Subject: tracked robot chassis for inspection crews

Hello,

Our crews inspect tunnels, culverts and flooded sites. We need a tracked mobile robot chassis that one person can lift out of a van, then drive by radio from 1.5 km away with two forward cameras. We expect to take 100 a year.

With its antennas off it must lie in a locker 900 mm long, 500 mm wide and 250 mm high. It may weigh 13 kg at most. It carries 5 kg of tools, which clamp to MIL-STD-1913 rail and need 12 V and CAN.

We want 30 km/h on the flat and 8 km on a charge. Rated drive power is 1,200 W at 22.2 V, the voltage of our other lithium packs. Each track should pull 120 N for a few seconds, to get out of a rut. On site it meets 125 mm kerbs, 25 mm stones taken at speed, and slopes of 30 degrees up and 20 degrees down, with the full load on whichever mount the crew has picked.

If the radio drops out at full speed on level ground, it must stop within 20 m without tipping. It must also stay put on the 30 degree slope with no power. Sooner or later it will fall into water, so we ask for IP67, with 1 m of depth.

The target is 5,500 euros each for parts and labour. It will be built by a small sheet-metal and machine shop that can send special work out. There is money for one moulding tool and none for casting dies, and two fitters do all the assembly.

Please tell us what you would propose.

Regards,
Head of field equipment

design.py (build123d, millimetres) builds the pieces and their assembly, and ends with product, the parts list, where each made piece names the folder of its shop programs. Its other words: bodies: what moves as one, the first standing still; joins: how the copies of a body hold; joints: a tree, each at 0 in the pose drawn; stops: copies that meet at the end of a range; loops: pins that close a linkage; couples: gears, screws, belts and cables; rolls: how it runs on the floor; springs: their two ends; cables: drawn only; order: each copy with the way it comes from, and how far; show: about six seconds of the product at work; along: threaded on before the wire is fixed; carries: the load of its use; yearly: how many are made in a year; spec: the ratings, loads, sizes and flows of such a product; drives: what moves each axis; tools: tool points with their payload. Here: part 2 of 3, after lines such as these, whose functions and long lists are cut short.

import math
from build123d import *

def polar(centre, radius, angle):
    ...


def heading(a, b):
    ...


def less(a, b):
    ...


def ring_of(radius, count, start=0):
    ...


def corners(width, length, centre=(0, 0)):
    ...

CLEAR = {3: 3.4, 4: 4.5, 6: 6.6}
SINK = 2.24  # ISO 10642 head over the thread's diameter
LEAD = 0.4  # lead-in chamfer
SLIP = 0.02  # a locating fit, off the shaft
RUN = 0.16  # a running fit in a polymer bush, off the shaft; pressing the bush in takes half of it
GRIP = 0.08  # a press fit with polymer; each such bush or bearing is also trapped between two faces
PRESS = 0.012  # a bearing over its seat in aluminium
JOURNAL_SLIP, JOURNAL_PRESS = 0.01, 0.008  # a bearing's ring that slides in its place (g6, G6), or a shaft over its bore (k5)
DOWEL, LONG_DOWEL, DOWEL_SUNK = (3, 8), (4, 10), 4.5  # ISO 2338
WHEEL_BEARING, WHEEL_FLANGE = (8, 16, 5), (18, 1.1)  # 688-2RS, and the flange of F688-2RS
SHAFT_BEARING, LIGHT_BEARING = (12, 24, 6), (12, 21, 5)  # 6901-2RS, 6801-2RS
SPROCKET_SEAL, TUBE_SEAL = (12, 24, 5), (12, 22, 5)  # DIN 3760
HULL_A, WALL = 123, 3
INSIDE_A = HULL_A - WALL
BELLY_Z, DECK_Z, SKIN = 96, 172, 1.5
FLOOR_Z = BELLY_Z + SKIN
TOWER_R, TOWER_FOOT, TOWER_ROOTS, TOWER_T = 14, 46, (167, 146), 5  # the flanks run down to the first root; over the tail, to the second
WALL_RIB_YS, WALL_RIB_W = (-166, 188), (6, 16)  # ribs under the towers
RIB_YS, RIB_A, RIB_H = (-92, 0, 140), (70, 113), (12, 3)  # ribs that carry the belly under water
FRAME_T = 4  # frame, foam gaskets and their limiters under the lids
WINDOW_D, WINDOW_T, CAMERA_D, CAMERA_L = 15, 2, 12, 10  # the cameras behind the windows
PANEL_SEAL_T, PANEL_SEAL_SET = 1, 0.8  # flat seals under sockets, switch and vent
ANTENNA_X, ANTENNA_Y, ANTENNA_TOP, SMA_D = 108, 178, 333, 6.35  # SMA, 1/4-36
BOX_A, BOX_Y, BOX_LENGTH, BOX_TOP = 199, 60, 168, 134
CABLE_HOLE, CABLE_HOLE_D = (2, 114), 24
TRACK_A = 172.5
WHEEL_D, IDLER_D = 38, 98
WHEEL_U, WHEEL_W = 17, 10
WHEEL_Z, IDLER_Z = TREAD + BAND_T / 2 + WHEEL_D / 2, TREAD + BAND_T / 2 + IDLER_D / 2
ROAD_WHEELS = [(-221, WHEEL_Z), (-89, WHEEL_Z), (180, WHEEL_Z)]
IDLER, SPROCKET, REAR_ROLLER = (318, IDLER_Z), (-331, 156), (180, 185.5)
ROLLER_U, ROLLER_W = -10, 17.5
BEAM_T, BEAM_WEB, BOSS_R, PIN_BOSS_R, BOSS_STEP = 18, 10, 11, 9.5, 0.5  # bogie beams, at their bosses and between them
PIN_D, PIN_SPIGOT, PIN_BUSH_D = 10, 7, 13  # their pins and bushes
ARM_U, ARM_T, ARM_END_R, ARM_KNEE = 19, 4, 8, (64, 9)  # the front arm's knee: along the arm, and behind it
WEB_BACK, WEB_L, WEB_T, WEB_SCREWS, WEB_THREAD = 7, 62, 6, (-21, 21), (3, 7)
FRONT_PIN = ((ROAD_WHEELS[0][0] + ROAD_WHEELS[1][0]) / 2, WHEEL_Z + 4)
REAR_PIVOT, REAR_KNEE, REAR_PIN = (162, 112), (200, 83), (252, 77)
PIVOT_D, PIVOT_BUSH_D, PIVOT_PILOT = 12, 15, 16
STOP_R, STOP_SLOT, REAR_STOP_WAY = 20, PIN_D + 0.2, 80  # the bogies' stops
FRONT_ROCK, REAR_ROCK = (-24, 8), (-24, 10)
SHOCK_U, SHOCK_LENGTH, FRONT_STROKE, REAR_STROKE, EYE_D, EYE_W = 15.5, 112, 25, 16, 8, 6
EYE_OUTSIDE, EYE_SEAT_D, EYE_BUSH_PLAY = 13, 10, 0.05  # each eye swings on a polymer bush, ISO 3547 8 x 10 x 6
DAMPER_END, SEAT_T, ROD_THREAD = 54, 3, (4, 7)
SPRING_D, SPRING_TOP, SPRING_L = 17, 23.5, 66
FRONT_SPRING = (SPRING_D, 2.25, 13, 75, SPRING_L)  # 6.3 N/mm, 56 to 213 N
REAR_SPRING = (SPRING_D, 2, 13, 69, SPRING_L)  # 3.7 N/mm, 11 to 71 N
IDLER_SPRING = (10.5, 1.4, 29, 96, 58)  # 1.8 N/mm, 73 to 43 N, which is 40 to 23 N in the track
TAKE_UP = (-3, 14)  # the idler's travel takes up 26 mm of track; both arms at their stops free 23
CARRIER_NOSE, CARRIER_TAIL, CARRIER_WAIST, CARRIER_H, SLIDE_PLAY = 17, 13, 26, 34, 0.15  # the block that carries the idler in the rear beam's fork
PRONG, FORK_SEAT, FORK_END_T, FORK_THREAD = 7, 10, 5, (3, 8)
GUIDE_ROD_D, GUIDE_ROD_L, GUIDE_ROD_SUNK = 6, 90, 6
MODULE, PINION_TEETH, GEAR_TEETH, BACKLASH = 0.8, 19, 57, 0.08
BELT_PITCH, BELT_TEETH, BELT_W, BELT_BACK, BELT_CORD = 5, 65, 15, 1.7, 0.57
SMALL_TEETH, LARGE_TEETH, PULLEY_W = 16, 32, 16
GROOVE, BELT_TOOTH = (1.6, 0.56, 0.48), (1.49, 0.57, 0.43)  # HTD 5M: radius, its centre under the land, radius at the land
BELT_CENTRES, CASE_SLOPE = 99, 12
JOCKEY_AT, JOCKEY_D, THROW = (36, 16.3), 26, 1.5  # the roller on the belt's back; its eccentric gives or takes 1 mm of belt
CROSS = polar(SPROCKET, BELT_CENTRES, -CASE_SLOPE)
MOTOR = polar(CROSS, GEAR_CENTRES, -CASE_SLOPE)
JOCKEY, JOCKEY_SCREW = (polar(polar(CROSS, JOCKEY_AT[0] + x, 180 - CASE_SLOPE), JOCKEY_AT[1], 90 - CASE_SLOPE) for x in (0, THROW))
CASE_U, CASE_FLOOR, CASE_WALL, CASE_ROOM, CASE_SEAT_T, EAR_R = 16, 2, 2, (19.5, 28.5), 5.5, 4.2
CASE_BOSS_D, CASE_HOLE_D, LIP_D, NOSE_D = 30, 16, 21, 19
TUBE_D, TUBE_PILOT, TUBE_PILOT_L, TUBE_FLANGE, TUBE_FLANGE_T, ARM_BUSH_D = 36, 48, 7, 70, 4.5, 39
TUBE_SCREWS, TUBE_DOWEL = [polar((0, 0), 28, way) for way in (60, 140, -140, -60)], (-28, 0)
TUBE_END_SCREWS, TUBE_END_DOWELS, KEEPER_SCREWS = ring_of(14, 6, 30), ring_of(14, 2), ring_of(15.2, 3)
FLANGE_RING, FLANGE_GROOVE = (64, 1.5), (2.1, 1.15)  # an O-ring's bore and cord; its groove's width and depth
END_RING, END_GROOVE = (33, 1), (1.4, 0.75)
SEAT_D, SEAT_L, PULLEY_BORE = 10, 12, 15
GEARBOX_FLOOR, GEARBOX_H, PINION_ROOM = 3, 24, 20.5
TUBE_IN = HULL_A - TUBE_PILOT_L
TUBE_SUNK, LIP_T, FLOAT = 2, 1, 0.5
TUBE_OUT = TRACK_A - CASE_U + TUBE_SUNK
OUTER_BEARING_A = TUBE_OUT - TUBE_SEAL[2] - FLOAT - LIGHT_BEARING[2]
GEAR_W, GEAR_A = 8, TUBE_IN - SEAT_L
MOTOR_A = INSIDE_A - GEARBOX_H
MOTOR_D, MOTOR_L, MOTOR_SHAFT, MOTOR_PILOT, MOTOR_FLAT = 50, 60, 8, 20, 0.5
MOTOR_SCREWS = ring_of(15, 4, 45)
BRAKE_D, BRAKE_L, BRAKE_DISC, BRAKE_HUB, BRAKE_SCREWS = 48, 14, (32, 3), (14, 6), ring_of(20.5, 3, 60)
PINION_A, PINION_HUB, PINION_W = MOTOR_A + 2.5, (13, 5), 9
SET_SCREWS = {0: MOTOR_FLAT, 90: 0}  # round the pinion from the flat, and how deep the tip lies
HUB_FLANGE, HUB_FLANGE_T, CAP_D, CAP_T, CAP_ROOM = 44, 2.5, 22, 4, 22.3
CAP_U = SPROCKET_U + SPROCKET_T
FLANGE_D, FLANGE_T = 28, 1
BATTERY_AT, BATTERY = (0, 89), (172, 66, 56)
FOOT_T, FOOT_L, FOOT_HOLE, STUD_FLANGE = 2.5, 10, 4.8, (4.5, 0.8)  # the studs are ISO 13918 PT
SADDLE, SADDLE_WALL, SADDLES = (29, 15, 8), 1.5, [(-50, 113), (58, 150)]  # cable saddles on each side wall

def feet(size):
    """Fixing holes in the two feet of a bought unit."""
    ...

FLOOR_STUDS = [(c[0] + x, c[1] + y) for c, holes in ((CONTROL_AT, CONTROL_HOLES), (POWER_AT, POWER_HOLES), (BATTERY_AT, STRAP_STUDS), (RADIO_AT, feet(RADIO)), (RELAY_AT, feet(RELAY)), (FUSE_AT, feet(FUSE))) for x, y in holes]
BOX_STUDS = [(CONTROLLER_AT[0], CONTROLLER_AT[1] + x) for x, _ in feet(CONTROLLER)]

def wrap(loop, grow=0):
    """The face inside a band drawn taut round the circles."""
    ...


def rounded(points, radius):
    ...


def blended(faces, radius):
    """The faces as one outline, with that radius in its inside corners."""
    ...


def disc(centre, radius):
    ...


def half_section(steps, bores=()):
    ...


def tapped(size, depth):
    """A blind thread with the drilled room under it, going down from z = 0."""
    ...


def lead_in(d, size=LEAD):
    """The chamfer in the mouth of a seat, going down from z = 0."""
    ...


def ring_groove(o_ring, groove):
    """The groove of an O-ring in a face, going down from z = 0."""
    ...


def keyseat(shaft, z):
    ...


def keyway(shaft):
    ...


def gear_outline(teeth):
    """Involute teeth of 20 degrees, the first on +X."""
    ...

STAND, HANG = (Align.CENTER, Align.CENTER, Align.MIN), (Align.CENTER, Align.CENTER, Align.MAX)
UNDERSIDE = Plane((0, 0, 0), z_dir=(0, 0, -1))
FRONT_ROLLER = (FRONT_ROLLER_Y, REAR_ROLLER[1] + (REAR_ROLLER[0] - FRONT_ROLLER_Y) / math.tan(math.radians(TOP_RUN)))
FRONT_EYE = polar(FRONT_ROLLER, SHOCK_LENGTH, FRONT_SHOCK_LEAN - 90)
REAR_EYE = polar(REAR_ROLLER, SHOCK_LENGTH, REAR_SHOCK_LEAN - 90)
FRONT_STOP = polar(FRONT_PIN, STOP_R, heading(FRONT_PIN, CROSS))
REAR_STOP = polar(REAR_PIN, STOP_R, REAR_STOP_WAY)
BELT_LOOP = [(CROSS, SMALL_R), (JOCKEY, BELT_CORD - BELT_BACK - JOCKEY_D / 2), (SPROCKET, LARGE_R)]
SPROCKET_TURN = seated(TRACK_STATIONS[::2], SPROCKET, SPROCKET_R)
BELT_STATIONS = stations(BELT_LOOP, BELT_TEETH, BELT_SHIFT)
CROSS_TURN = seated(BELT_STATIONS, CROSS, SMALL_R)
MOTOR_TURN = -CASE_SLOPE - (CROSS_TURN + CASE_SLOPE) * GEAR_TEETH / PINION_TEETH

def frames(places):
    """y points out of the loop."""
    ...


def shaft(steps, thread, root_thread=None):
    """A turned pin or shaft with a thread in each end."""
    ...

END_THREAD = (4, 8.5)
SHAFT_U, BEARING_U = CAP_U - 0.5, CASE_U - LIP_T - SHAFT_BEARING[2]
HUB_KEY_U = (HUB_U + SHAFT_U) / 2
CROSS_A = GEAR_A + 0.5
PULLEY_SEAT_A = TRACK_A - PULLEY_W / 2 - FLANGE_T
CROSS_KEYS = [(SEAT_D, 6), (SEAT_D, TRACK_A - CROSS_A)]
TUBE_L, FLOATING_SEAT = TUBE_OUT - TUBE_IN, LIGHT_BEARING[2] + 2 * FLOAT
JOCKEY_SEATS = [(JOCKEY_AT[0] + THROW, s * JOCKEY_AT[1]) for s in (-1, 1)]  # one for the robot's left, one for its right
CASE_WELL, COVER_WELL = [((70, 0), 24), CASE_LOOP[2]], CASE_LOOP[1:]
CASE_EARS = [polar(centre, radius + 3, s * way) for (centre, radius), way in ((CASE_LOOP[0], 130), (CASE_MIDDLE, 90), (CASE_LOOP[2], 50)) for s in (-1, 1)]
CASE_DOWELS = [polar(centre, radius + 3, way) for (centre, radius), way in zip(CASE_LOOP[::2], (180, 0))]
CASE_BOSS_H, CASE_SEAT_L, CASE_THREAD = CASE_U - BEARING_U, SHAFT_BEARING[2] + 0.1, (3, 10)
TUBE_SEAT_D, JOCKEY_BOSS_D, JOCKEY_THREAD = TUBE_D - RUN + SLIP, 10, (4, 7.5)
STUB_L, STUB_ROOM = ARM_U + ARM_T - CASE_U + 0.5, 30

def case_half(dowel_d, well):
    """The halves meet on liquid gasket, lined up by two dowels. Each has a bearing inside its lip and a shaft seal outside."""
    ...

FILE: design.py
def make_belt_case():
    with BuildPart() as case:
        add(case_half(DOWEL[0] - SLIP, CASE_WELL))
        with Locations(UNDERSIDE):
            Cylinder(TUBE_SEAT_D / 2, TUBE_SUNK, align=HANG, mode=Mode.SUBTRACT)
            add(lead_in(TUBE_SEAT_D), mode=Mode.SUBTRACT)
        with Locations(UNDERSIDE.offset(-TUBE_SUNK)):
            add(ring_groove(END_RING, END_GROOVE), mode=Mode.SUBTRACT)
        Hole(CASE_HOLE_D / 2)
        with Locations(*TUBE_END_DOWELS):
            Hole((DOWEL[0] + SLIP) / 2)
        with Locations(*[(x, y, CASE_SEAT_T) for x, y in TUBE_END_SCREWS]):
            CounterSinkHole(CLEAR[3] / 2, 3 * SINK / 2, CASE_SEAT_T, 90)
        with Locations(*JOCKEY_SEATS):
            Cylinder(JOCKEY_BOSS_D / 2, SPROCKET_SEAL[2], align=HANG)
            with Locations((0, 0, CASE_SEAT_T)):
                add(tapped(*JOCKEY_THREAD), mode=Mode.SUBTRACT)
        with Locations(*[(x, y, CASE_U) for x, y in CASE_EARS]):
            add(tapped(*CASE_THREAD), mode=Mode.SUBTRACT)
    return case.part


def make_belt_cover():
    with BuildPart() as cover:
        add(case_half(DOWEL[0] + SLIP, COVER_WELL))
        Cylinder((TUBE_D - RUN) / 2, STUB_L, align=HANG)  # the outer arm plate swings on this stub
        chamfer(cover.edges().group_by(Axis.Z)[0], LEAD)
        with Locations((0, 0, CASE_FLOOR - STUB_L)):
            Cylinder(STUB_ROOM / 2, CASE_U, align=STAND, mode=Mode.SUBTRACT)
        with Locations(*[Plane((x, y, 0), z_dir=(0, 0, -1)) for x, y in CASE_EARS]):
            CounterSinkHole(CLEAR[3] / 2, 3 * SINK / 2, CASE_U, 90)
    return cover.part


GEAR_STEPS, GEAR_HOLES = [(MODULE * (GEAR_TEETH + 2), GEAR_W), (17, SEAT_L - GEAR_W)], (ring_of(14.5, 6, 30), 9)
PINION_STEPS, GEAR_FILLET = [PINION_HUB, (MODULE * (PINION_TEETH + 2), PINION_W)], 1.2


def make_gear():
    with BuildPart() as gear:
        extrude(gear_outline(GEAR_TEETH), amount=GEAR_W, dir=(0, 0, 1))
        Cylinder(GEAR_STEPS[1][0] / 2, SEAT_L, align=STAND)
        fillet(gear.edges().filter_by(lambda edge: edge.is_closed).sort_by(Axis.Z)[0], GEAR_FILLET)
        Hole(SEAT_D / 2)
        extrude(keyway(SEAT_D), amount=SEAT_L, mode=Mode.SUBTRACT)
        with Locations(*GEAR_HOLES[0]):
            Hole(GEAR_HOLES[1] / 2)
    return gear.part


def make_pinion():
    with BuildPart() as pinion:
        Cylinder(PINION_HUB[0] / 2, PINION_HUB[1], align=STAND)
        extrude(Pos(0, 0, PINION_HUB[1]) * gear_outline(PINION_TEETH), amount=PINION_W, dir=(0, 0, 1))
        Hole(MOTOR_SHAFT / 2)
        with Locations(*[Plane((0, 0, PINION_HUB[1] / 2), z_dir=polar((0, 0), 1, way)) for way in SET_SCREWS]):
            Cylinder(1.5, PINION_HUB[0] / 2, align=STAND, mode=Mode.SUBTRACT)
    return pinion.part


def pulley_radius(teeth):
    return teeth * BELT_PITCH / math.tau - BELT_CORD


def pulley_outline(teeth, groove=GROOVE):
    """HTD 5M: round grooves that flare into the rim."""
    radius, sunk, flare = groove
    with BuildSketch() as outline:
        Circle(pulley_radius(teeth))
        with PolarLocations(pulley_radius(teeth) - sunk, teeth):
            Circle(radius, mode=Mode.SUBTRACT)
        fillet(outline.vertices().group_by(lambda corner: Vector(corner).length, tol_digits=3)[-1], flare)
    return outline.sketch


def pulley(teeth, bore, boss):
    """About its middle."""
    with BuildPart() as wheel:
        extrude(pulley_outline(teeth), amount=PULLEY_W / 2, both=True)
        if boss:
            Cylinder(NOSE_D / 2, PULLEY_W + 2 * boss)
        Hole(bore / 2)
        extrude(keyway(bore), amount=PULLEY_W, both=True, mode=Mode.SUBTRACT)
    return wheel.part


PULLEY_BOSS, PULLEY_HOLES = BEARING_U - PULLEY_W / 2 - 0.1, (ring_of(16, 6, 30), 9)


def make_small_pulley():
    return pulley(SMALL_TEETH, SEAT_D, 0)


def make_large_pulley():
    with BuildPart() as wheel:
        add(pulley(LARGE_TEETH, PULLEY_BORE, PULLEY_BOSS))
        with Locations(*PULLEY_HOLES[0]):
            Hole(PULLEY_HOLES[1] / 2)
    return wheel.part


def make_pulley_flange():
    with BuildPart() as flange:
        Cylinder(FLANGE_D / 2, FLANGE_T, align=STAND)
        Hole(SEAT_D / 2 + 0.1)
    return flange.part


def make_belt():
    radius, sunk, flare = BELT_TOOTH
    with BuildPart() as belt:
        with BuildSketch() as section:
            add(wrap(BELT_LOOP, BELT_BACK - BELT_CORD))
            add(wrap(BELT_LOOP, -BELT_CORD), mode=Mode.SUBTRACT)
            with BuildSketch(mode=Mode.PRIVATE) as tooth:
                with Locations((0, -BELT_CORD - sunk)):
                    Circle(radius)
                with Locations((0, -BELT_CORD)):
                    Rectangle(2 * (radius + flare) + 0.1, BELT_CORD, align=(Align.CENTER, Align.MIN))
                fillet(tooth.vertices().filter_by(lambda v: abs(v.X) < radius and abs(v.Y + BELT_CORD) < 1e-6), flare)
            with Locations(*frames(BELT_STATIONS)):
                add(tooth.sketch)
        extrude(section.sketch, amount=BELT_W / 2, both=True)
    return belt.part


def roller_bores(grip):
    """A bearing's seat in each end."""
    seat = (LIGHT_BEARING[1] - grip, LIGHT_BEARING[2])
    return [seat, (LIGHT_BEARING[1] - 2, ROLLER_W - 2 * LIGHT_BEARING[2]), seat]


JOCKEY_STEPS = [(JOCKEY_D, ROLLER_W)]
ECCENTRIC_STEPS, ECCENTRIC_FLATS = [(LIGHT_BEARING[0] - JOURNAL_SLIP, ROLLER_W + 0.1), (15, 5)], 13
ECCENTRIC_L = sum(step[1] for step in ECCENTRIC_STEPS)


def make_belt_roller():
    return turned(JOCKEY_STEPS, roller_bores(PRESS))


def make_eccentric():
    """A spanner on its flats sets the belt; its screw then clamps it."""
    with BuildPart() as part:
        revolve(half_section(ECCENTRIC_STEPS))
        Box(2 * ECCENTRIC_FLATS, ECCENTRIC_FLATS, ECCENTRIC_L, align=STAND, mode=Mode.INTERSECT)
        with Locations((THROW, 0, ECCENTRIC_L)):
            CounterSinkHole(CLEAR[4] / 2, 4 * SINK / 2, counter_sink_angle=90)
    return part.part


# ---- Suspension: plates and beams lie as in the side view, about their own pivot
def arm_seats(pivot, pin, stop, eye):
    """The reamed holes that take the spigots of an arm's three pins."""
    return [(less(pin, pivot), PIN_SPIGOT), (less(stop, pivot), PIN_SPIGOT), (less(eye, pivot), EYE_D)]


def arm_plate(pivot, limbs, bush_d, holes):
    """limbs: chains of circles (centre, radius) in the side view."""
    faces = [wrap([(less(centre, pivot), radius) for centre, radius in pair]) for limb in limbs for pair in zip(limb, limb[1:])]
    with BuildPart() as plate:
        extrude(blended([disc((0, 0), bush_d / 2 + 4), *faces], 6), amount=ARM_T, dir=(0, 0, 1))
        Hole(bush_d / 2)
        for centre, d in holes:
            with Locations(centre):
                Hole(d / 2)
    return plate.part


FRONT_ARM, REAR_ARM = (CROSS, FRONT_PIN, FRONT_STOP, FRONT_EYE), (REAR_PIVOT, REAR_PIN, REAR_STOP, REAR_EYE)
ARM_SLOPE = heading(CROSS, FRONT_PIN)
KNEE, WEB_AT = (polar(polar(CROSS, ARM_KNEE[0], ARM_SLOPE), back, ARM_SLOPE + 90) for back in (ARM_KNEE[1], WEB_BACK))
WEB_HOLES = [polar(WEB_AT, x, ARM_SLOPE) for x in WEB_SCREWS]
WEB_PLACES = [less(at, CROSS) for at in WEB_HOLES]


def make_front_arm_plate():
    limbs = [[(CROSS, 14), (KNEE, 11), (FRONT_PIN, ARM_END_R)], [(KNEE, 11), (FRONT_EYE, 7.5)]]
    return arm_plate(CROSS, limbs, ARM_BUSH_D, arm_seats(*FRONT_ARM) + [(at, CLEAR[3]) for at in WEB_PLACES])


def make_rear_arm_plate():
    limb = [(REAR_PIVOT, 10.5), (REAR_KNEE, 8.5), (REAR_EYE, 8.5), (REAR_PIN, ARM_END_R), (REAR_STOP, 7)]
    return arm_plate(REAR_PIVOT, [limb], PIVOT_BUSH_D, arm_seats(*REAR_ARM))


def make_arm_web():
    """Closes the front arm between its plates."""
    with BuildPart() as web:
        with BuildSketch():
            RectangleRounded(WEB_L, 2 * ARM_U, 1)
        extrude(amount=WEB_T / 2, both=True)
        with Locations(*[Plane((x, s * ARM_U, 0), z_dir=(0, s, 0)) for x in WEB_SCREWS for s in (-1, 1)]):
            add(tapped(*WEB_THREAD), mode=Mode.SUBTRACT)
    return web.part


def turned(steps, bores=()):
    with BuildPart() as part:
        revolve(half_section(steps, bores))
    return part.part


def through(steps, d):
    return [(d, sum(step[1] for step in steps))]


END_PLAY, PLATE_PLAY = 0.15, 0.4  # between machined faces, and where rolled plates count
ARM_BUSH_STEPS = [(ARM_BUSH_D + GRIP, ARM_T), (ARM_BUSH_D + 3, ARM_U - CASE_U - END_PLAY)]
PIVOT_BUSH_STEPS = [(PIVOT_BUSH_D + GRIP, ARM_T), (PIVOT_BUSH_D + 4, 1.5)]
BOGIE_BUSH_STEPS = [(PIN_BUSH_D + GRIP, BEAM_T / 2 - 0.5), (PIN_BUSH_D + 2, ARM_U - BEAM_T / 2 - END_PLAY)]


def make_arm_bush():
    return turned(ARM_BUSH_STEPS, through(ARM_BUSH_STEPS, TUBE_D))


def make_pivot_bush():
    return turned(PIVOT_BUSH_STEPS, through(PIVOT_BUSH_STEPS, PIVOT_D))


def make_bogie_bush():
    return turned(BOGIE_BUSH_STEPS, through(BOGIE_BUSH_STEPS, PIN_D))


SPIGOT_L, PLATE_SPIGOT_L = WALL - 0.4, ARM_T - 0.4
PIVOT_U = ARM_U + ARM_T + PIVOT_BUSH_STEPS[1][1] + PLATE_PLAY
PIVOT_STEPS = [(PIVOT_PILOT - SLIP, SPIGOT_L), (28, 3), (18, TRACK_A - PIVOT_U - HULL_A - 3), (PIVOT_D - RUN, 2 * PIVOT_U)]
PIVOT_BOSS_STEPS, PIVOT_THREAD = [(22, 4), (14, 13)], (6, 12.5)


def make_rear_pivot():
    return turned(PIVOT_STEPS, through(PIVOT_STEPS, CLEAR[6]))


def make_pivot_boss():
    """Welded inside the hull, over the pivot's seat; its thread is blind, so the hull needs no seal here."""
    with BuildPart() as boss:
        revolve(half_section(PIVOT_BOSS_STEPS))
        with Locations(UNDERSIDE):
            add(tapped(*PIVOT_THREAD), mode=Mode.SUBTRACT)
    return boss.part


EYE_IN, EYE_OUT, EYE_PIN_D = SHOCK_U - EYE_W / 2 - END_PLAY, SHOCK_U + EYE_W / 2 + END_PLAY, EYE_D - SLIP
PIN_STEPS = [(PIN_SPIGOT - SLIP, PLATE_SPIGOT_L), (PIN_D - RUN, 2 * ARM_U), (PIN_SPIGOT - SLIP, PLATE_SPIGOT_L)]
SHOCK_PIN_STEPS = [(EYE_PIN_D, PLATE_SPIGOT_L), (11, ARM_U + EYE_IN), (EYE_PIN_D, ARM_U + ARM_T - EYE_IN)]
AXLE_D, TOWER_THREAD = WHEEL_BEARING[0] + JOURNAL_PRESS, (6, 16)
ROLLER_AXLE_STEPS = [(LIGHT_BEARING[0] - SLIP, SPIGOT_L), (2 * TOWER_R, 4), (15, TRACK_A + ROLLER_U - HULL_A - 4), (LIGHT_BEARING[0] - JOURNAL_SLIP, ROLLER_W), (EYE_PIN_D, EYE_OUT - ROLLER_U - ROLLER_W)]
SHOCK_SPACER_STEPS = [(15, EYE_IN - ROLLER_U - ROLLER_W)]
WHEEL_DISH, IDLER_DISH, IDLER_WINDOWS = (28, 2), (84, 5), 5
WHEEL_FLOAT = 0.2  # each flange stands this far off the beam, and the outer rings slip: the end screws load no ball
HUB_FACE_U = BEAM_T / 2 + WHEEL_FLOAT + WHEEL_FLANGE[1]
COLLAR_U, WHEEL_HUB, AXLE_SHORT = HUB_FACE_U - WHEEL_BEARING[2], (12, WHEEL_U - HUB_FACE_U), 0.05
AXLE_ENDS = [(AXLE_D, WHEEL_U + WHEEL_W - dish[1] - AXLE_SHORT - COLLAR_U) for dish in (WHEEL_DISH, IDLER_DISH)]
WHEEL_AXLE_STEPS, IDLER_AXLE_STEPS = ([end, (10.5, 2 * COLLAR_U), end] for end in AXLE_ENDS)
WHEEL_STEPS, IDLER_STEPS = ([WHEEL_HUB, (d, WHEEL_W)] for d in (WHEEL_D, IDLER_D))
WHEEL_BORES, IDLER_BORES = ([(WHEEL_BEARING[0], WHEEL_HUB[1] + WHEEL_W - dish[1]), dish] for dish in (WHEEL_DISH, IDLER_DISH))
ROLLER_WAIST = (30, 5)
ROLLER_STEPS = [(WHEEL_D, ROLLER_W)]


def make_bogie_pin():
    return shaft(PIN_STEPS, END_THREAD)


def make_shock_pin():
    return shaft(SHOCK_PIN_STEPS, END_THREAD)


def make_roller_axle():
    return shaft(ROLLER_AXLE_STEPS, END_THREAD, TOWER_THREAD)


def make_wheel_axle():
    return shaft(WHEEL_AXLE_STEPS, END_THREAD)


def make_idler_axle():
    return shaft(IDLER_AXLE_STEPS, END_THREAD)


def make_shock_spacer():
    return turned(SHOCK_SPACER_STEPS, through(SHOCK_SPACER_STEPS, EYE_D))


def make_road_wheel():
    return turned(WHEEL_STEPS, WHEEL_BORES)


def idler_windows():
    return [wrap([(polar((0, 0), 16, turn), 3.5), (polar((0, 0), 35, turn - 19), 4.5), (polar((0, 0), 35, turn + 19), 4.5)]) for turn in range(0, 360, 360 // IDLER_WINDOWS)]


def make_idler():
    with BuildPart() as wheel:
        revolve(half_section(IDLER_STEPS, IDLER_BORES))
        extrude(idler_windows(), amount=WHEEL_HUB[1] + WHEEL_W, dir=(0, 0, 1), mode=Mode.SUBTRACT)
    return wheel.part


def make_return_roller():
    with BuildPart() as roller:
        revolve(half_section(ROLLER_STEPS, roller_bores(GRIP)))
        with BuildSketch(Plane.XY.offset(ROLLER_W / 2)):
            Circle(WHEEL_D)
            Circle(ROLLER_WAIST[0] / 2, mode=Mode.SUBTRACT)
        extrude(amount=ROLLER_WAIST[1] / 2, both=True, mode=Mode.SUBTRACT)
    return roller.part


WHEEL_SEAT_D, WEB_Z = WHEEL_BEARING[1] + JOURNAL_SLIP, (BEAM_T - BEAM_WEB) / 2
FRONT_WHEELS, REAR_WHEELS = [less(w, FRONT_PIN) for w in ROAD_WHEELS[:2]], [less(ROAD_WHEELS[2], REAR_PIN)]
FRONT_SWING, REAR_SWING = ([heading(pin, stop) - r for r in rock[::-1]] for pin, stop, rock in ((FRONT_PIN, FRONT_STOP, FRONT_ROCK), (REAR_PIN, REAR_STOP, REAR_ROCK)))
SLIDE = less(IDLER, REAR_PIN)
FORK_STOP, FORK_TIP = SLIDE[0] - CARRIER_NOSE + TAKE_UP[0], SLIDE[0] + CARRIER_TAIL + TAKE_UP[1]
SPRING_SEAT = SLIDE[0] - CARRIER_NOSE - IDLER_SPRING[4]
FORK_GAP, SPRING_GAP = CARRIER_WAIST / 2 + SLIDE_PLAY, IDLER_SPRING[0] / 2 + 2.2
FORK_SCREWS = [s * (FORK_GAP + PRONG / 2) for s in (-1, 1)]


def stop_slot(swing):
    with BuildSketch() as slot:
        SlotArc(Edge.make_circle(STOP_R, start_angle=swing[0], end_angle=swing[1]), STOP_SLOT)
    return slot.sketch


def bosses(wheels):
    return [disc((0, 0), PIN_BOSS_R - BOSS_STEP), *[disc(wheel, BOSS_R - BOSS_STEP) for wheel in wheels]]


def beam_outline(wheels, swing, *limbs):
    ear = wrap([((0, 0), PIN_BOSS_R), *[(polar((0, 0), STOP_R, way), STOP_SLOT / 2 + 3.5) for way in swing]])
    return blended([ear, *[disc(wheel, BOSS_R) for wheel in wheels], *limbs], 3.5)


def front_beam_outline():
    return beam_outline(FRONT_WHEELS, FRONT_SWING, *[wrap([((0, 0), PIN_BOSS_R), (wheel, 6)]) for wheel in FRONT_WHEELS])


def along_fork(*points):
    """An outline that is the same above and below the idler's line of travel."""
    with BuildSketch() as outline:
        Polygon(*[(x, SLIDE[1] - y) for x, y in points], *[(x, SLIDE[1] + y) for x, y in points[::-1]], align=None)
    return outline.sketch


def rear_beam_outline():
    root, slim, wide = SPRING_SEAT - FORK_SEAT, SPRING_GAP + PRONG, FORK_GAP + PRONG
    fork = along_fork((SPRING_SEAT, slim), (FORK_STOP - 22, slim), (FORK_STOP - 4, wide), (FORK_TIP + 10, wide))
    heel = (root + 6.5, SLIDE[1] - slim)
    back = wrap([((0, 0), PIN_BOSS_R), ((root + 6.5, SLIDE[1] + SPRING_GAP), 6.5), (heel, 6.5), ((20, SLIDE[1] - SPRING_GAP), 4)])
    with BuildSketch() as outline:
        add(beam_outline(REAR_WHEELS, REAR_SWING, fork, back, wrap([(heel, 6.5), (REAR_WHEELS[0], 6.5)])))
        add(along_fork((FORK_TIP, 2 * wide), (FORK_TIP + 20, 2 * wide)), mode=Mode.SUBTRACT)
        add(along_fork((SPRING_SEAT, SPRING_GAP), (FORK_STOP, SPRING_GAP), (FORK_STOP, FORK_GAP), (FORK_TIP, FORK_GAP)), mode=Mode.SUBTRACT)
        fillet([outline.vertices().sort_by_distance((x, SLIDE[1] + s * y, 0))[0] for x, y in ((SPRING_SEAT, SPRING_GAP), (FORK_STOP, FORK_GAP)) for s in (-1, 1)], 2.1)
    return outline.sketch


def wheel_seat():
    """Bored through, for a flanged bearing from each face."""
    with BuildPart() as seat:
        Cylinder(WHEEL_SEAT_D / 2, BEAM_T, align=STAND)
        with Locations(UNDERSIDE, Plane.XY.offset(BEAM_T)):
            add(lead_in(WHEEL_SEAT_D))
    return seat.part


def beam(outline, wheels, swing):
    with BuildPart() as part:
        extrude(Pos(0, 0, WEB_Z) * outline, amount=BEAM_WEB, dir=(0, 0, 1))
        extrude(bosses(wheels), amount=BEAM_T, dir=(0, 0, 1))
        extrude(stop_slot(swing), amount=BEAM_T, dir=(0, 0, 1), mode=Mode.SUBTRACT)
        Hole(PIN_BUSH_D / 2)
        with Locations(*wheels):
            add(wheel_seat(), mode=Mode.SUBTRACT)
    return part.part


def make_front_beam():
    return beam(front_beam_outline(), FRONT_WHEELS, FRONT_SWING)


def make_rear_beam():
    with BuildPart() as part:
        add(beam(rear_beam_outline(), REAR_WHEELS, REAR_SWING))
        with Locations(Plane((SPRING_SEAT, SLIDE[1], BEAM_T / 2), z_dir=(1, 0, 0))):
            Cylinder(GUIDE_HOLE_D / 2, FORK_SEAT, align=HANG, mode=Mode.SUBTRACT)
        with Locations(*[Plane((FORK_TIP, SLIDE[1] + y, BEAM_T / 2), z_dir=(1, 0, 0)) for y in FORK_SCREWS]):
            add(tapped(*FORK_THREAD), mode=Mode.SUBTRACT)
    return part.part


def make_fork_end():
    with BuildPart() as bar:
        with BuildSketch():
            RectangleRounded(BEAM_WEB, 2 * (FORK_GAP + PRONG), 1)
        extrude(amount=FORK_END_T)
        with Locations(*[(0, y) for y in FORK_SCREWS]):
            Hole(CLEAR[3] / 2)
    return bar.part


def carrier_outline(height):
    return rounded(corners(CARRIER_NOSE + CARRIER_TAIL, height, ((CARRIER_TAIL - CARRIER_NOSE) / 2, 0)), 2.5)


CARRIER_GROOVE, GUIDE_SEAT_D, GUIDE_HOLE_D = BEAM_WEB + 2 * SLIDE_PLAY, GUIDE_ROD_D - 0.1, GUIDE_ROD_D + 0.5


def make_idler_carrier():
    """Slides in the fork on two grooves."""
    with BuildPart() as carrier:
        extrude(carrier_outline(CARRIER_H), amount=BEAM_T)
        with BuildSketch(Plane.XY.offset(BEAM_T / 2)):
            Rectangle(4 * CARRIER_NOSE, 2 * CARRIER_H)
            add(carrier_outline(CARRIER_WAIST), mode=Mode.SUBTRACT)
        extrude(amount=CARRIER_GROOVE / 2, both=True, mode=Mode.SUBTRACT)
        add(wheel_seat(), mode=Mode.SUBTRACT)
        with Locations(Plane((-CARRIER_NOSE, 0, BEAM_T / 2), z_dir=(-1, 0, 0))):
            Cylinder(GUIDE_SEAT_D / 2, GUIDE_ROD_SUNK, align=HANG, mode=Mode.SUBTRACT)
            add(lead_in(GUIDE_SEAT_D), mode=Mode.SUBTRACT)
    return carrier.part


def make_spring_guide():
    with BuildPart() as rod:
        Cylinder(GUIDE_ROD_D / 2, GUIDE_ROD_L, align=STAND)
    return rod.part


def coil(outside, wire, coils, free, fitted):
    with BuildPart() as spring:
        Cylinder(outside / 2, fitted, align=STAND)
        Hole(outside / 2 - wire)
    return spring.part


def make_front_spring():
    return coil(*FRONT_SPRING)


def make_rear_spring():
    return coil(*REAR_SPRING)


def make_idler_spring():
    return coil(*IDLER_SPRING)


# ---- Bought parts, to their outside sizes
def spun(*outline):
    with BuildPart() as part:
        with BuildSketch(Plane.XZ):
            Polygon(*outline, align=None)
        revolve()
    return part.part


def stack(z, *steps):
    """Cylinders (diameter, length) on top of each other from z."""
    with BuildPart() as part:
        for d, length in steps:
            with Locations((0, 0, z)):
                Cylinder(d / 2, length, align=STAND)
            z += length
    return part.part


def ring(bore, outside, length):
    return spun((bore / 2, 0), (outside / 2, 0), (outside / 2, length), (bore / 2, length))


def make_screw(standard, d, length):
    r, tip = d / 2, 0.12 * d
    head, key = {
        "ISO4762": ([(r, 0), (0.75 * d + 0.5, 0), (0.75 * d + 0.5, 0.9 * d), (0.7 * d + 0.4, d), (0, d)], 0.78 * d),
        "ISO7380": ([(r, 0), (0.95 * d, 0), (0.95 * d, 0.08 * d), (0.86 * d, 0.22 * d), (0.39 * d, 0.55 * d), (0, 0.55 * d)], 0.62 * d),
        "ISO10642": ([(r, -0.62 * d), (SINK * r, 0), (0, 0)], 0.62 * d),
        "ISO4026": ([(r, 0), (0, 0)], 0.5 * d),
        "TAPPING": ([(r, 0), (0.9 * d, 0), (0.9 * d, 0.4 * d), (0.5 * d, 0.7 * d), (0, 0.7 * d)], 0.6 * d),
    }[standard]
    with BuildPart() as screw:
        add(spun((0, -length), (r - tip, -length), (r, tip - length), *head))
        with BuildSketch(Plane.XY.offset(head[-1][1])):
            RegularPolygon(key / 2, 6, major_radius=False)
        extrude(amount=-0.4 * d, mode=Mode.SUBTRACT)
    return screw.part


def make_nut(d, flats, height):
    with BuildPart() as nut:
        with BuildSketch():
            RegularPolygon(flats / 2, 6, major_radius=False)
            Circle(d / 2, mode=Mode.SUBTRACT)
        extrude(amount=height)
    return nut.part


def make_lock_nut():
    with BuildPart() as nut:
        add(make_nut(3, 5.5, 2.4))
        add(spun((1.5, 2.4), (2.6, 2.4), (2.6, 3.6), (2.2, 4), (1.5, 4)))
    return nut.part


def make_dowel(size):
    return turned([size])


def make_inner_ring(bore, outside, width):
    return ring(bore, bore + 0.32 * (outside - bore), width)


def make_outer_ring(bore, outside, width):
    shield, face, r = (bore + 0.32 * (outside - bore)) / 2 + 0.05, (outside - 0.32 * (outside - bore)) / 2, outside / 2
    return spun((shield, 0.3), (face, 0.3), (face, 0), (r, 0), (r, width), (face, width), (face, width - 0.3), (shield, width - 0.3))


def make_flanged_ring():
    (_, outside, width), (flange_d, flange_t) = WHEEL_BEARING, WHEEL_FLANGE
    with BuildPart() as part:
        add(make_outer_ring(*WHEEL_BEARING))
        with Locations((0, 0, width - flange_t)):
            add(ring(outside, flange_d, flange_t))
    return part.part


def make_o_ring(bore, cord):
    with BuildPart() as o_ring:
        Torus((bore + cord) / 2, cord / 2)
    return o_ring.part


def make_shaft_seal(bore, outside, width):
    r, lip = outside / 2, bore / 2
    return spun((r - 1.5, 0), (r, 0), (r, width), (lip, width), (lip, width - 0.6), (lip + 0.8, width - 2), (lip, 1.5), (lip + 1.8, 1), (lip + 1.8, width - 1.5), (r - 1.5, width - 1.5))


def make_key(shaft_d):
    return keyseat(shaft_d, 0)


def make_motor_stator():
    with BuildPart() as stator:
        add(stack(-MOTOR_L, (MOTOR_D, MOTOR_L), (MOTOR_PILOT - SLIP, 1)))
        add(stack(-MOTOR_L, (MOTOR_SHAFT + 0.06, 9.8), (27, MOTOR_L - 19.6), (MOTOR_SHAFT + 0.06, 12)), mode=Mode.SUBTRACT)
        with Locations(*MOTOR_SCREWS):
            Hole(2, 7)
        with Locations(*[(x, y, -MOTOR_L) for x, y in BRAKE_SCREWS]):
            Hole(1.5, 7)
    return stator.part


def shaft_flat(start, length):
    with BuildPart() as cut:
        with Locations((MOTOR_SHAFT / 2 - MOTOR_FLAT, 0, start)):
            Box(1, MOTOR_SHAFT, length, align=(Align.MIN, Align.CENTER, Align.MIN))
    return cut.part


def make_motor_rotor():
    end, tail = PINION_A - MOTOR_A + PINION_HUB[1] + PINION_W, BRAKE_L - 2
    with BuildPart() as rotor:
        add(stack(-MOTOR_L - tail, (MOTOR_SHAFT, tail + 10), (26, MOTOR_L - 20), (MOTOR_SHAFT, 10 + end)))
        add([shaft_flat(2, end), shaft_flat(-MOTOR_L - tail, tail - 1)], mode=Mode.SUBTRACT)
    return rotor.part


def make_brake():
    """z runs back from the motor. Springs clamp the disc until the coil is fed."""
    with BuildPart() as brake:
        add(stack(0, (BRAKE_D, BRAKE_L)))
        add(stack(0, (BRAKE_HUB[0] + 1, 1.9), (BRAKE_DISC[0] + 1, BRAKE_DISC[1] + 0.2), (BRAKE_HUB[0] + 1, BRAKE_L)), mode=Mode.SUBTRACT)
        with Locations(*BRAKE_SCREWS):
            Hole(CLEAR[3] / 2)
    return brake.part


def make_brake_disc():
    with BuildPart() as rotor:
        add(stack(2, BRAKE_DISC, BRAKE_HUB))
        Hole(MOTOR_SHAFT / 2)
        add(shaft_flat(2, BRAKE_DISC[1] + BRAKE_HUB[1]))
    return rotor.part


SPRING_END = SPRING_TOP + SPRING_L


def eye(z):
    with BuildPart() as part:
        with BuildSketch(Plane.YZ):
            with Locations((0, z)):
                Circle(EYE_OUTSIDE / 2)
                Circle(EYE_SEAT_D / 2, mode=Mode.SUBTRACT)
        extrude(amount=EYE_W / 2, both=True)
    return part.part


def make_eye_bush():
    return ring(EYE_D + EYE_BUSH_PLAY, EYE_SEAT_D + GRIP, EYE_W)


def make_damper():
    """z runs from the upper eye to the lower one."""
    with BuildPart() as damper:
        add(eye(0))
        add(stack(5.5, (5.5, 6.5), (10, 5), (14, SPRING_TOP - 20), (SPRING_D + 0.5, 3), (10.5, DAMPER_END - SPRING_TOP)))
        add(stack(18, (8.5, DAMPER_END - 22), (4.06, 5)), mode=Mode.SUBTRACT)
    return damper.part


def make_damper_rod(stroke):
    """With its piston, and the bump stop that ends the stroke."""
    return stack(DAMPER_END - 8, (8.44, 4), (4, 4 + stroke), (9, SPRING_END - DAMPER_END - stroke), ROD_THREAD)


def make_rod_end():
    """The lower eye and the spring's seat; it is screwed on after the spring."""
    with BuildPart() as end:
        add(stack(SPRING_END, (SPRING_D + 0.5, SEAT_T), (7, 8), (5.5, SHOCK_LENGTH - SPRING_END - SEAT_T - 13.5)))
        add(eye(SHOCK_LENGTH))
        add(stack(SPRING_END, (ROD_THREAD[0], ROD_THREAD[1] + 2)), mode=Mode.SUBTRACT)
    return end.part


def make_unit(size):
    """A boxed unit with a foot at each end."""
    with BuildPart() as unit:
        Box(*size, align=STAND)
        fillet(unit.edges().filter_by(Axis.Z), 2)
        Box(size[0] + 2 * FOOT_L, 12, FOOT_T, align=STAND)
        with Locations(*feet(size)):
            Hole(FOOT_HOLE / 2)
    return unit.part

def make_battery():
    with BuildPart() as pack:
        Box(*BATTERY, align=STAND)
        fillet(pack.edges(), 3)
    return pack.part


def make_camera():
    with BuildPart() as camera:
        Cylinder(CAMERA_D / 2, CAMERA_L, align=STAND)
        Cone(4.5, 2.5, 1, align=STAND, mode=Mode.SUBTRACT)
    return camera.part


SMA_NUT_T, SMA_L, SMA_TAIL, FITTING_L, CAMERA_SUNK = 2, 12, 10, 20, WINDOW_T + 0.8


def make_antenna_socket():
    with BuildPart() as socket:
        add(stack(-SMA_TAIL, (5, SMA_TAIL - 3), (9, 3), (SMA_D, SMA_L)))
    return socket.part


SMA_Z, ANTENNA_Z = DECK_Z - FRAME_T - PANEL_SEAL_SET, DECK_Z + SMA_NUT_T + 0.5
SMA_GRIP = SMA_Z + SMA_L - ANTENNA_Z


def make_antenna():
    top, deep = ANTENNA_TOP - ANTENNA_Z, SMA_GRIP
    return spun((0, deep), (SMA_D / 2, deep), (SMA_D / 2, 0), (4.5, 0), (4.5, 9), (4, 10), (3.6, 36), (1.5, 46), (1.3, top - 17), (2.3, top - 16), (2.3, top - 1), (1.5, top), (0, top))


def make_fitting(thread, proud):
    """A sealed panel part: thread through the sheet, flange and cap outside."""
    return stack(-FITTING_L, (thread - 4, FITTING_L - 12), (thread, 12), (thread + 5, 2.5), (thread, proud))


def make_stop_switch():
    """The same, with a mushroom head."""
    with BuildPart() as switch:
        add(make_fitting(16, 6))
        add(spun((0, 8.5), (13, 8.5), (13, 11), (8, 13.5), (0, 14)))
    return switch.part


def make_grommet():
    r = CABLE_HOLE_D / 2
    return spun((r - 2.5, -2), (r + 2, -2), (r + 2, 0), (r, 0), (r, WALL), (r + 0.7, WALL), (r + 0.7, WALL + 0.8), (r - 0.5, WALL + 3), (r - 2.5, WALL + 3))


def make_saddle():
    with BuildPart() as saddle:
        with BuildSketch():
            RectangleRounded(*SADDLE[:2], 2)
            RectangleRounded(SADDLE[0] - 2 * SADDLE_WALL, SADDLE[1] - 2 * SADDLE_WALL, 0.5, mode=Mode.SUBTRACT)
            with Locations((SADDLE[0] / 2, 0)):
                Rectangle(6, 2, mode=Mode.SUBTRACT)
        extrude(amount=SADDLE[2] / 2, both=True)
    return saddle.part


def make_stud():
    return stack(0, STUD_FLANGE, (3, 8 - STUD_FLANGE[1]))


# ---- Assembly, in the order of work
# Screws are A2 stainless. Those in metal get threadlocker, the pinions retaining compound and the gears grease; none is listed
AT, BODIES, JOINS, ORDER = {}, {"hull": []}, [], []
JOINTS, COUPLES, LOOPS, SPRINGS, STOPS, DRIVES = [], [], [], [], [], []
UP, DOWN = (0, 0, 1), (0, 0, -1)


def put(steps, piece, places, *moves, body="hull", join=None, **words):
    """One step of the work. moves lead from the place outward; join is (copy, kind)."""
    names = []
    for place in places if isinstance(places, list) else [places]:
        AT.setdefault(piece, []).append(place.location if isinstance(place, Plane) else place)
        names.append(f"{piece}-{len(AT[piece])}")
    BODIES.setdefault(body, []).extend(names)
    JOINS.extend([name, *join] for name in names if join)
    steps.append({"put": list(names), **way_in(moves), **words})
    return names if isinstance(places, list) else names[0]


def way_in(moves):
    if len(moves) == 1:
        return {"from": list(Vector(moves[0]).normalized()), "travel": Vector(moves[0]).length}
    return {"path": [list(Vector(move)) for move in moves]} if moves else {}


def together(steps):
    """The last two steps are one: the parts of a bought unit."""
    last = steps.pop()
    steps[-1]["put"] += last["put"]


def group(name, steps, *moves):
    ORDER.extend([{"group": name, "steps": steps}, {"put": ["@" + name], **way_in(moves)}])


def along(way, length):
    return Vector(way) * length


class Side:
    """Places on one side of the robot: s is 1 on its left (+x) and -1 on its right."""

    def __init__(self, name, s):
        self.name, self.s = name, s

    def out(self, a, yz, turn=0, way=1):
        """z points outward, or inward with way = -1; x lies in the side view at that angle."""
        return Plane((self.s * a, *yz), (0, *polar((0, 0), 1, turn)), (self.s * way, 0, 0))

    def flat(self, a, thickness, yz=(0, 0), turn=0):
        """A piece drawn as in the side view, from a outward."""
        return Plane((min(self.s * a, self.s * (a + thickness)), *yz), (0, *polar((0, 0), 1, turn)), (1, 0, 0))

    def by(self, length):
        return (self.s * length, 0, 0)

    def point(self, a, yz):
        return [self.s * a, *yz]

    def hinge(self, name, on, a, yz, **words):
        JOINTS.append({"name": f"{self.name} {name}", "type": "hinge", "on": on if on == "hull" else f"{self.name} {on}", "moves": f"{self.name} {name}", "at": self.point(a, yz), "axis": [1, 0, 0], **words})
        return f"{self.name} {name}"


def spots(plane, points, z=0):
    return [plane.location * Pos(x, y, z) for x, y in points]


def bearing(steps, kind, place, move, seat_body, shaft_body):
    outer = put(steps, f"{kind} outer ring", place, move, body=seat_body)
    inner = put(steps, f"{kind} inner ring", place, move, body=shaft_body)
    together(steps)
    return outer, inner


def pressed(rings, seat, journal=None):
    """With no journal, the inner rings slip on and are held between shoulders."""
    JOINS.extend([ring_copy, other, "press"] for pair in rings for ring_copy, other in zip(pair, (seat, journal)) if other)


def end_screw(steps, plane, *moves, body="hull"):
    put(steps, "Washer M4", plane, *moves, body=body)
    put(steps, "Button screw M4x8", plane.offset(1), *moves, body=body)


def weld_hull(sides):
    """TIG welded all round, and tried for leaks before it is coated; the studs are shot on, and leave no hole."""
    belly = put(ORDER, "Belly", Pos())
    put(ORDER, "Floor rib", [Plane.XZ.offset(-y - FRAME_T / 2).location * Pos(0, FLOOR_Z) for y in RIB_YS], along(UP, 90), join=(belly, "weld"))
    put(ORDER, "Weld stud M3x8", [Pos(x, y, FLOOR_Z) for x, y in FLOOR_STUDS], along(UP, 20), join=(belly, "weld"))
    walls = []
    for side in sides:
        steps = []
        walls.append(put(steps, "Hull side", side.flat(INSIDE_A, WALL), join=(belly, "weld")))
        put(steps, "Pivot boss", side.out(INSIDE_A, REAR_PIVOT, 0, -1), side.by(-30), join=(walls[-1], "weld"))
        side.ribs = put(steps, "Wall rib", [Plane(side.point(INSIDE_A, (y, FLOOR_Z)), side.by(-1), (0, side.s, 0)) for y in WALL_RIB_YS], side.by(-30), join=(walls[-1], "weld"))
        group(f"{side.name} hull side", steps, side.by(40))
    frame = put(ORDER, "Deck frame", Pos(0, 0, DECK_Z - FRAME_T), along(UP, 50), join=(belly, "weld"))
    for side, wall in zip(sides, walls):
        side.wall, side.box = wall, Plane((side.s * HULL_A, BOX_Y, 0), (side.s, 0, 0), UP)
        for end, top in (("Front", FRONT_ROLLER), ("Rear", REAR_ROLLER)):
            JOINS.append([put(ORDER, f"{end} tower", Plane(side.point(INSIDE_A, top), (0, -side.s, 0), side.by(-1)), along(UP, 50), join=(wall, "weld")), frame, "weld"])
        JOINS.extend([rib, other, "weld"] for rib in side.ribs for other in (belly, frame))
        box = put(ORDER, "Box wall", side.box.offset(BELLY_Z), side.by(30), join=(wall, "weld"))
        floor = put(ORDER, "Box floor", side.box.offset(BELLY_Z), along(DOWN, 20), join=(box, "weld"))
        rim = put(ORDER, "Box rim", side.box.offset(BOX_TOP - FRAME_T), along(UP, 90), join=(box, "weld"))
        JOINS.extend([[wall, other, "weld"] for other in (frame, floor, rim)])
        put(ORDER, "Weld stud M3x8", [Pos(side.s * (HULL_A + x), BOX_Y + y, FLOOR_Z) for x, y in BOX_STUDS], along(UP, 50), join=(floor, "weld"))


def fit_motor_unit(side):
    """Motor, brake and gear case are built on the bench, and go in by the front hatch."""
    rotor, steps, inward, outward = side.hinge("motor", "hull", MOTOR_A, MOTOR), [], side.by(-60), side.by(60)
    face, back, case = side.out(MOTOR_A, MOTOR, -CASE_SLOPE), side.out(MOTOR_A - MOTOR_L, MOTOR, -CASE_SLOPE, -1), side.out(MOTOR_A, CROSS, -CASE_SLOPE)
    side.motor = [put(steps, "Motor stator", face), put(steps, "Motor rotor", side.out(MOTOR_A, MOTOR, MOTOR_TURN), body=rotor)]
    together(steps)
    put(steps, "Brake", back, inward)
    put(steps, "Brake disc", side.out(MOTOR_A - MOTOR_L, MOTOR, MOTOR_TURN, -1), inward, body=rotor)
    together(steps)
    put(steps, "Cap screw M3x20", spots(back, BRAKE_SCREWS, BRAKE_L), inward)
    hub = side.out(PINION_A, MOTOR, MOTOR_TURN)
    pinion = put(steps, "Pinion", hub, outward, body=rotor)
    for way, deep in SET_SCREWS.items():
        radial = Plane(hub.location * Plane((0, 0, PINION_HUB[1] / 2), z_dir=polar((0, 0), 1, way)).location)
        put(steps, "Set screw M3x3", radial.offset(MOTOR_SHAFT / 2 - deep + 3), along(radial.z_dir, 30), body=rotor)
    housing = put(steps, "Gear case", case, outward)
    put(steps, "Button screw M4x8", spots(face, MOTOR_SCREWS, GEARBOX_FLOOR), outward)
    put(steps, "Long dowel", spots(case, [TUBE_DOWEL], GEARBOX_H - DOWEL_SUNK), outward, join=(housing, "press"))
    group(f"{side.name} motor unit", steps, side.by(-28), (0, 48, 2), along(UP, 130))
    return rotor, pinion


def fit_gearing(side):
    """The drive tube is built on the bench too. Its gear passes through the hull's side, and its screws go in from outside."""
    (rotor, pinion), cross, steps = fit_motor_unit(side), side.hinge("cross shaft", "hull", HULL_A, CROSS), []
    inward, outward, tube = side.by(-60), side.by(80), side.out(TUBE_IN, CROSS, -CASE_SLOPE)
    journal = put(steps, "Cross shaft", side.out(CROSS_A, CROSS, CROSS_TURN), body=cross)
    pressed([bearing(steps, "Light bearing", side.out(OUTER_BEARING_A, CROSS), outward, "hull", cross)], None, journal)
    housing = put(steps, "Drive tube", tube, inward)
    put(steps, "Tube seal", side.out(TUBE_OUT - TUBE_SEAL[2], CROSS), outward, join=(housing, "press"))
    pressed([bearing(steps, "Shaft bearing", tube, inward, "hull", cross)], housing)
    keepers = side.out(TUBE_IN, CROSS, -CASE_SLOPE, -1)
    put(steps, "Washer M3", spots(keepers, KEEPER_SCREWS), inward)
    put(steps, "Button screw M3x6", spots(keepers, KEEPER_SCREWS, 0.8), inward)
    key = side.out(CROSS_A + CROSS_KEYS[0][1], CROSS, CROSS_TURN)
    put(steps, "Key 3x3x10", key, along(key.x_dir, 4), inward, body=cross)
    gear = put(steps, "Gear", side.out(GEAR_A, CROSS, CROSS_TURN), inward, body=cross)
    end_screw(steps, side.out(GEAR_A, CROSS, 0, -1), inward, body=cross)
    put(steps, "Flange O-ring", side.out(HULL_A + FLANGE_GROOVE[1] / 2, CROSS), inward)
    put(steps, "Dowel", spots(tube, TUBE_END_DOWELS, TUBE_L - DOWEL_SUNK), outward, join=(housing, "press"))
    group(f"{side.name} drive tube", steps, outward)
    put(ORDER, "Flange screw", spots(tube, TUBE_SCREWS, TUBE_PILOT_L + TUBE_FLANGE_T), outward)
    COUPLES.append({"follows": rotor, "drive": cross, "ratio": -GEAR_TEETH / PINION_TEETH, "between": [pinion, gear]})


def fit_sprocket(side, steps, way):
    """The inner (way = -1) or the outer disc."""
    body, move, hub = f"{side.name} sprocket", side.by(way * 50), side.out(TRACK_A, SPROCKET, SPROCKET_TURN, way)
    put(steps, "Key 3x3x10", hub.offset(HUB_KEY_U), along(hub.x_dir, 8), move, body=body)
    wheel = put(steps, "Sprocket disc", hub, move, body=body)
    put(steps, "End cap", hub.offset(CAP_U), move, body=body)
    put(steps, "Sunk screw M4x12", hub.offset(CAP_U + CAP_T), move, body=body)
    return wheel


def fit_case_half(side, steps, piece, way):
    """A half of the belt case, with its seal."""
    half = put(steps, piece, side.out(TRACK_A + way * CASE_U, CROSS, 180 - CASE_SLOPE, -way))
    put(steps, "Sprocket seal", side.out(TRACK_A + way * CASE_U, SPROCKET, 0, way), side.by(way * 40), join=(half, "press"))
    return half


def fit_roller(side, steps, piece, kind, place, body):
    """A roller with a bearing pressed into each end."""
    roller = put(steps, piece, place, body=body)
    pressed([bearing(steps, kind, place.offset(z), side.by(way * 30), body, "hull") for z, way in ((0, -1), (ROLLER_W - LIGHT_BEARING[2], 1))], roller)
    return roller


def fit_final_drive(side):
    sprocket, cross, steps = side.hinge("sprocket", "hull", TRACK_A, SPROCKET), f"{side.name} cross shaft", []
    outward, toward = side.by(80), 180 - CASE_SLOPE
    inner, key = side.out(TRACK_A - CASE_U, CROSS, toward), side.out(TRACK_A, SPROCKET, SPROCKET_TURN)
    case = fit_case_half(side, steps, "Belt case", -1)
    put(steps, "Dowel", spots(inner, CASE_DOWELS, CASE_U - DOWEL_SUNK), outward, join=(case, "press"))
    put(steps, "Case O-ring", inner.offset(TUBE_SUNK + END_GROOVE[1] / 2), side.by(-20))
    spindle = []
    journal = put(spindle, "Sprocket shaft", key.offset(-SHAFT_U), body=sprocket)
    put(spindle, "Key 5x5x10", key, along(key.x_dir, 8), outward, body=sprocket)
    large = put(spindle, "Large pulley", key, outward, body=sprocket)
    pressed([bearing(spindle, "Shaft bearing", side.out(TRACK_A + way * BEARING_U, SPROCKET, 0, way), side.by(way * 40), "hull", sprocket) for way in (-1, 1)], None, journal)
    steps.extend([{"group": f"{sprocket} shaft", "steps": spindle}, {"put": [f"@{sprocket} shaft"], **way_in([outward])}])
    side.discs = [fit_sprocket(side, steps, -1)]
    group(f"{side.name} final drive", steps, outward)
    put(ORDER, "Sunk screw M3x10", spots(inner, TUBE_END_SCREWS, CASE_SEAT_T), outward)
    put(ORDER, "Pulley flange", side.out(PULLEY_SEAT_A, CROSS), outward, body=cross)
    key = side.out(TRACK_A, CROSS, CROSS_TURN)
    put(ORDER, "Key 3x3x10", key, along(key.x_dir, 6), outward, body=cross)
    small = put(ORDER, "Small pulley", key, outward, body=cross)
    belt = put(ORDER, "Belt", side.flat(TRACK_A, 0), outward)
    put(ORDER, "Pulley flange", key.offset(PULLEY_W / 2), outward, body=cross)
    end_screw(ORDER, key.offset(PULLEY_W / 2 + FLANGE_T), outward, body=cross)

    # the roller that tightens the belt
    jockey, steps = side.hinge("belt roller", "hull", TRACK_A, JOCKEY), []
    foot = side.out(TRACK_A - CASE_U + CASE_SEAT_T, JOCKEY_SCREW)
    seat = side.out(TRACK_A - CASE_U + CASE_SEAT_T + 1, JOCKEY, toward)
    put(ORDER, "Washer M4", foot, outward)
    roller = fit_roller(side, steps, "Belt roller", "Light bearing", seat, jockey)
    put(steps, "Eccentric", seat, outward)
    group(jockey, steps, outward)
    put(ORDER, "Sunk screw M4x30", foot.offset(1 + ECCENTRIC_L), outward)

    steps = []
    fit_case_half(side, steps, "Belt cover", 1)
    group(f"{side.name} belt cover", steps, outward)
    put(ORDER, "Sunk screw M3x25", spots(side.out(TRACK_A + CASE_U, CROSS, toward), CASE_EARS), outward)
    COUPLES.append({"follows": cross, "drive": sprocket, "ratio": LARGE_TEETH / SMALL_TEETH, "between": [small, large], "belt": belt})
    COUPLES.append({"follows": jockey, "drive": cross, "between": [roller, small], "belt": belt, "crossed": True})
    DRIVES.append({"joint": sprocket, "by": side.motor, "rated": 3.6, "peak": 7.5, "speed": 8870, "brake": True})


def fit_wheel_pair(side, steps, name, on, yz, piece, dish):
    """A live axle with two flanged bearings pressed on up to its collar; each end washer nips its wheel and seats on the axle."""
    body, face = side.hinge(name, on, TRACK_A, yz), WHEEL_U + WHEEL_W - dish[1]
    axle = put(steps, "Idler axle" if piece == "Idler" else "Wheel axle", side.out(TRACK_A - face + AXLE_SHORT, yz), side.by(70), body=body)
    side.wheels[body] = []
    for way in (-1, 1):
        pressed([bearing(steps, "Wheel bearing", side.out(TRACK_A + way * COLLAR_U, yz, 0, way), side.by(way * 40), f"{side.name} {on}", body)], None, axle)
        side.wheels[body].append(put(steps, piece, side.out(TRACK_A + way * HUB_FACE_U, yz, 0, way), side.by(way * 40), body=body))
        end_screw(steps, side.out(TRACK_A + way * face, yz, 0, way), side.by(way * 40), body=body)


def arm_plate_places(side, end, way):
    """The plate, and its bush: flange toward the belt case in front, away from the other plate at the rear."""
    pivot = CROSS if end == "front" else REAR_PIVOT
    bush = side.out(TRACK_A + way * (ARM_U + ARM_T), pivot, 0, -way) if end == "front" else side.out(TRACK_A + way * ARM_U, pivot, 0, way)
    return side.flat(TRACK_A + way * ARM_U, way * ARM_T, pivot), bush


def arm_screws(side, steps, arm, body, way):
    at = lambda yz: side.out(TRACK_A + way * (ARM_U + ARM_T), yz, 0, way)
    for pin in arm[1:]:
        end_screw(steps, at(pin), side.by(way * 40), body=body)
    if arm is FRONT_ARM:
        put(steps, "Button screw M3x10", [at(hole) for hole in WEB_HOLES], side.by(way * 40), body=body)


def fit_arm_plate(side, end, way):
    arm, body, steps = FRONT_ARM if end == "front" else REAR_ARM, f"{side.name} {end} arm", []
    plate, bush = arm_plate_places(side, end, way)
    plate = put(steps, f"{end.title()} arm plate", plate, body=body)
    put(steps, "Arm bush" if end == "front" else "Pivot bush", bush, along(bush.z_dir, 20), body=body, join=(plate, "press"))
    if way < 0:
        side.pins[end] = put(steps, "Bogie pin", [side.out(TRACK_A - ARM_U - PLATE_SPIGOT_L, yz) for yz in arm[1:3]], side.by(20), body=body)
        put(steps, "Shock pin", side.out(TRACK_A - ARM_U - PLATE_SPIGOT_L, arm[3]), side.by(20), body=body)
        if end == "front":
            put(steps, "Arm web", side.flat(TRACK_A, 0, WEB_AT, ARM_SLOPE).location * Rot(90, 0, 0), side.by(20), body=body)
        arm_screws(side, steps, arm, body, way)
    group(f"{body} {'inner' if way < 0 else 'outer'} plate", steps, side.by(90))
    if way > 0:
        arm_screws(side, ORDER, arm, body, way)


def lift_of(arm, top, stroke):
    """The arm's angle at which its shock has closed by the stroke."""
    pivot, lever, base = arm[0], math.dist(arm[0], arm[3]), math.dist(arm[0], top)
    apart = math.degrees(math.acos((lever**2 + base**2 - (SHOCK_LENGTH - stroke) ** 2) / (2 * lever * base)))
    return round(heading(pivot, top) - heading(pivot, arm[3]) - apart, 1)


def fit_tensioner(side, steps, bogie, fork):
    """A spring pushes the idler back along the fork, and takes up the track as the arms move."""
    slide, back = f"{side.name} tensioner", (0, 90, 0)
    line = Plane(side.point(TRACK_A, (REAR_PIN[0], IDLER_Z)), (1, 0, 0), (0, 1, 0))
    nose, block = line.offset(SLIDE[0] - CARRIER_NOSE), []
    carrier = put(block, "Idler carrier", side.flat(TRACK_A - BEAM_T / 2, BEAM_T, IDLER), body=slide)
    put(block, "Spring guide", nose.offset(GUIDE_ROD_SUNK - GUIDE_ROD_L), (0, -30, 0), body=slide, join=(carrier, "press"))
    spring = put(block, "Idler spring", line.offset(SPRING_SEAT), (0, -100, 0))
    steps.extend([{"group": slide, "steps": block}, {"put": ["@" + slide], **way_in([(0, 150, 0)])}])
    bar = put(steps, "Fork end", line.offset(FORK_TIP), back, body=bogie)
    put(steps, "Button screw M3x12", spots(line, [(0, y) for y in FORK_SCREWS], FORK_TIP + FORK_END_T), back, body=bogie)
    JOINTS.append({"name": slide, "type": "slide", "on": bogie, "moves": slide, "at": side.point(TRACK_A, IDLER), "axis": [0, 1, 0], "range": list(TAKE_UP), "holds_by": [spring, carrier]})
    SPRINGS.append({"copy": spring, "from": [bogie, list(line.offset(SPRING_SEAT).origin)], "to": [slide, list(nose.origin)]})
    STOPS.extend({"joint": slide, "at": limit, "between": [carrier, stop]} for limit, stop in zip(TAKE_UP, (fork, bar)))
    fit_wheel_pair(side, steps, "idler", "tensioner", IDLER, "Idler", IDLER_DISH)
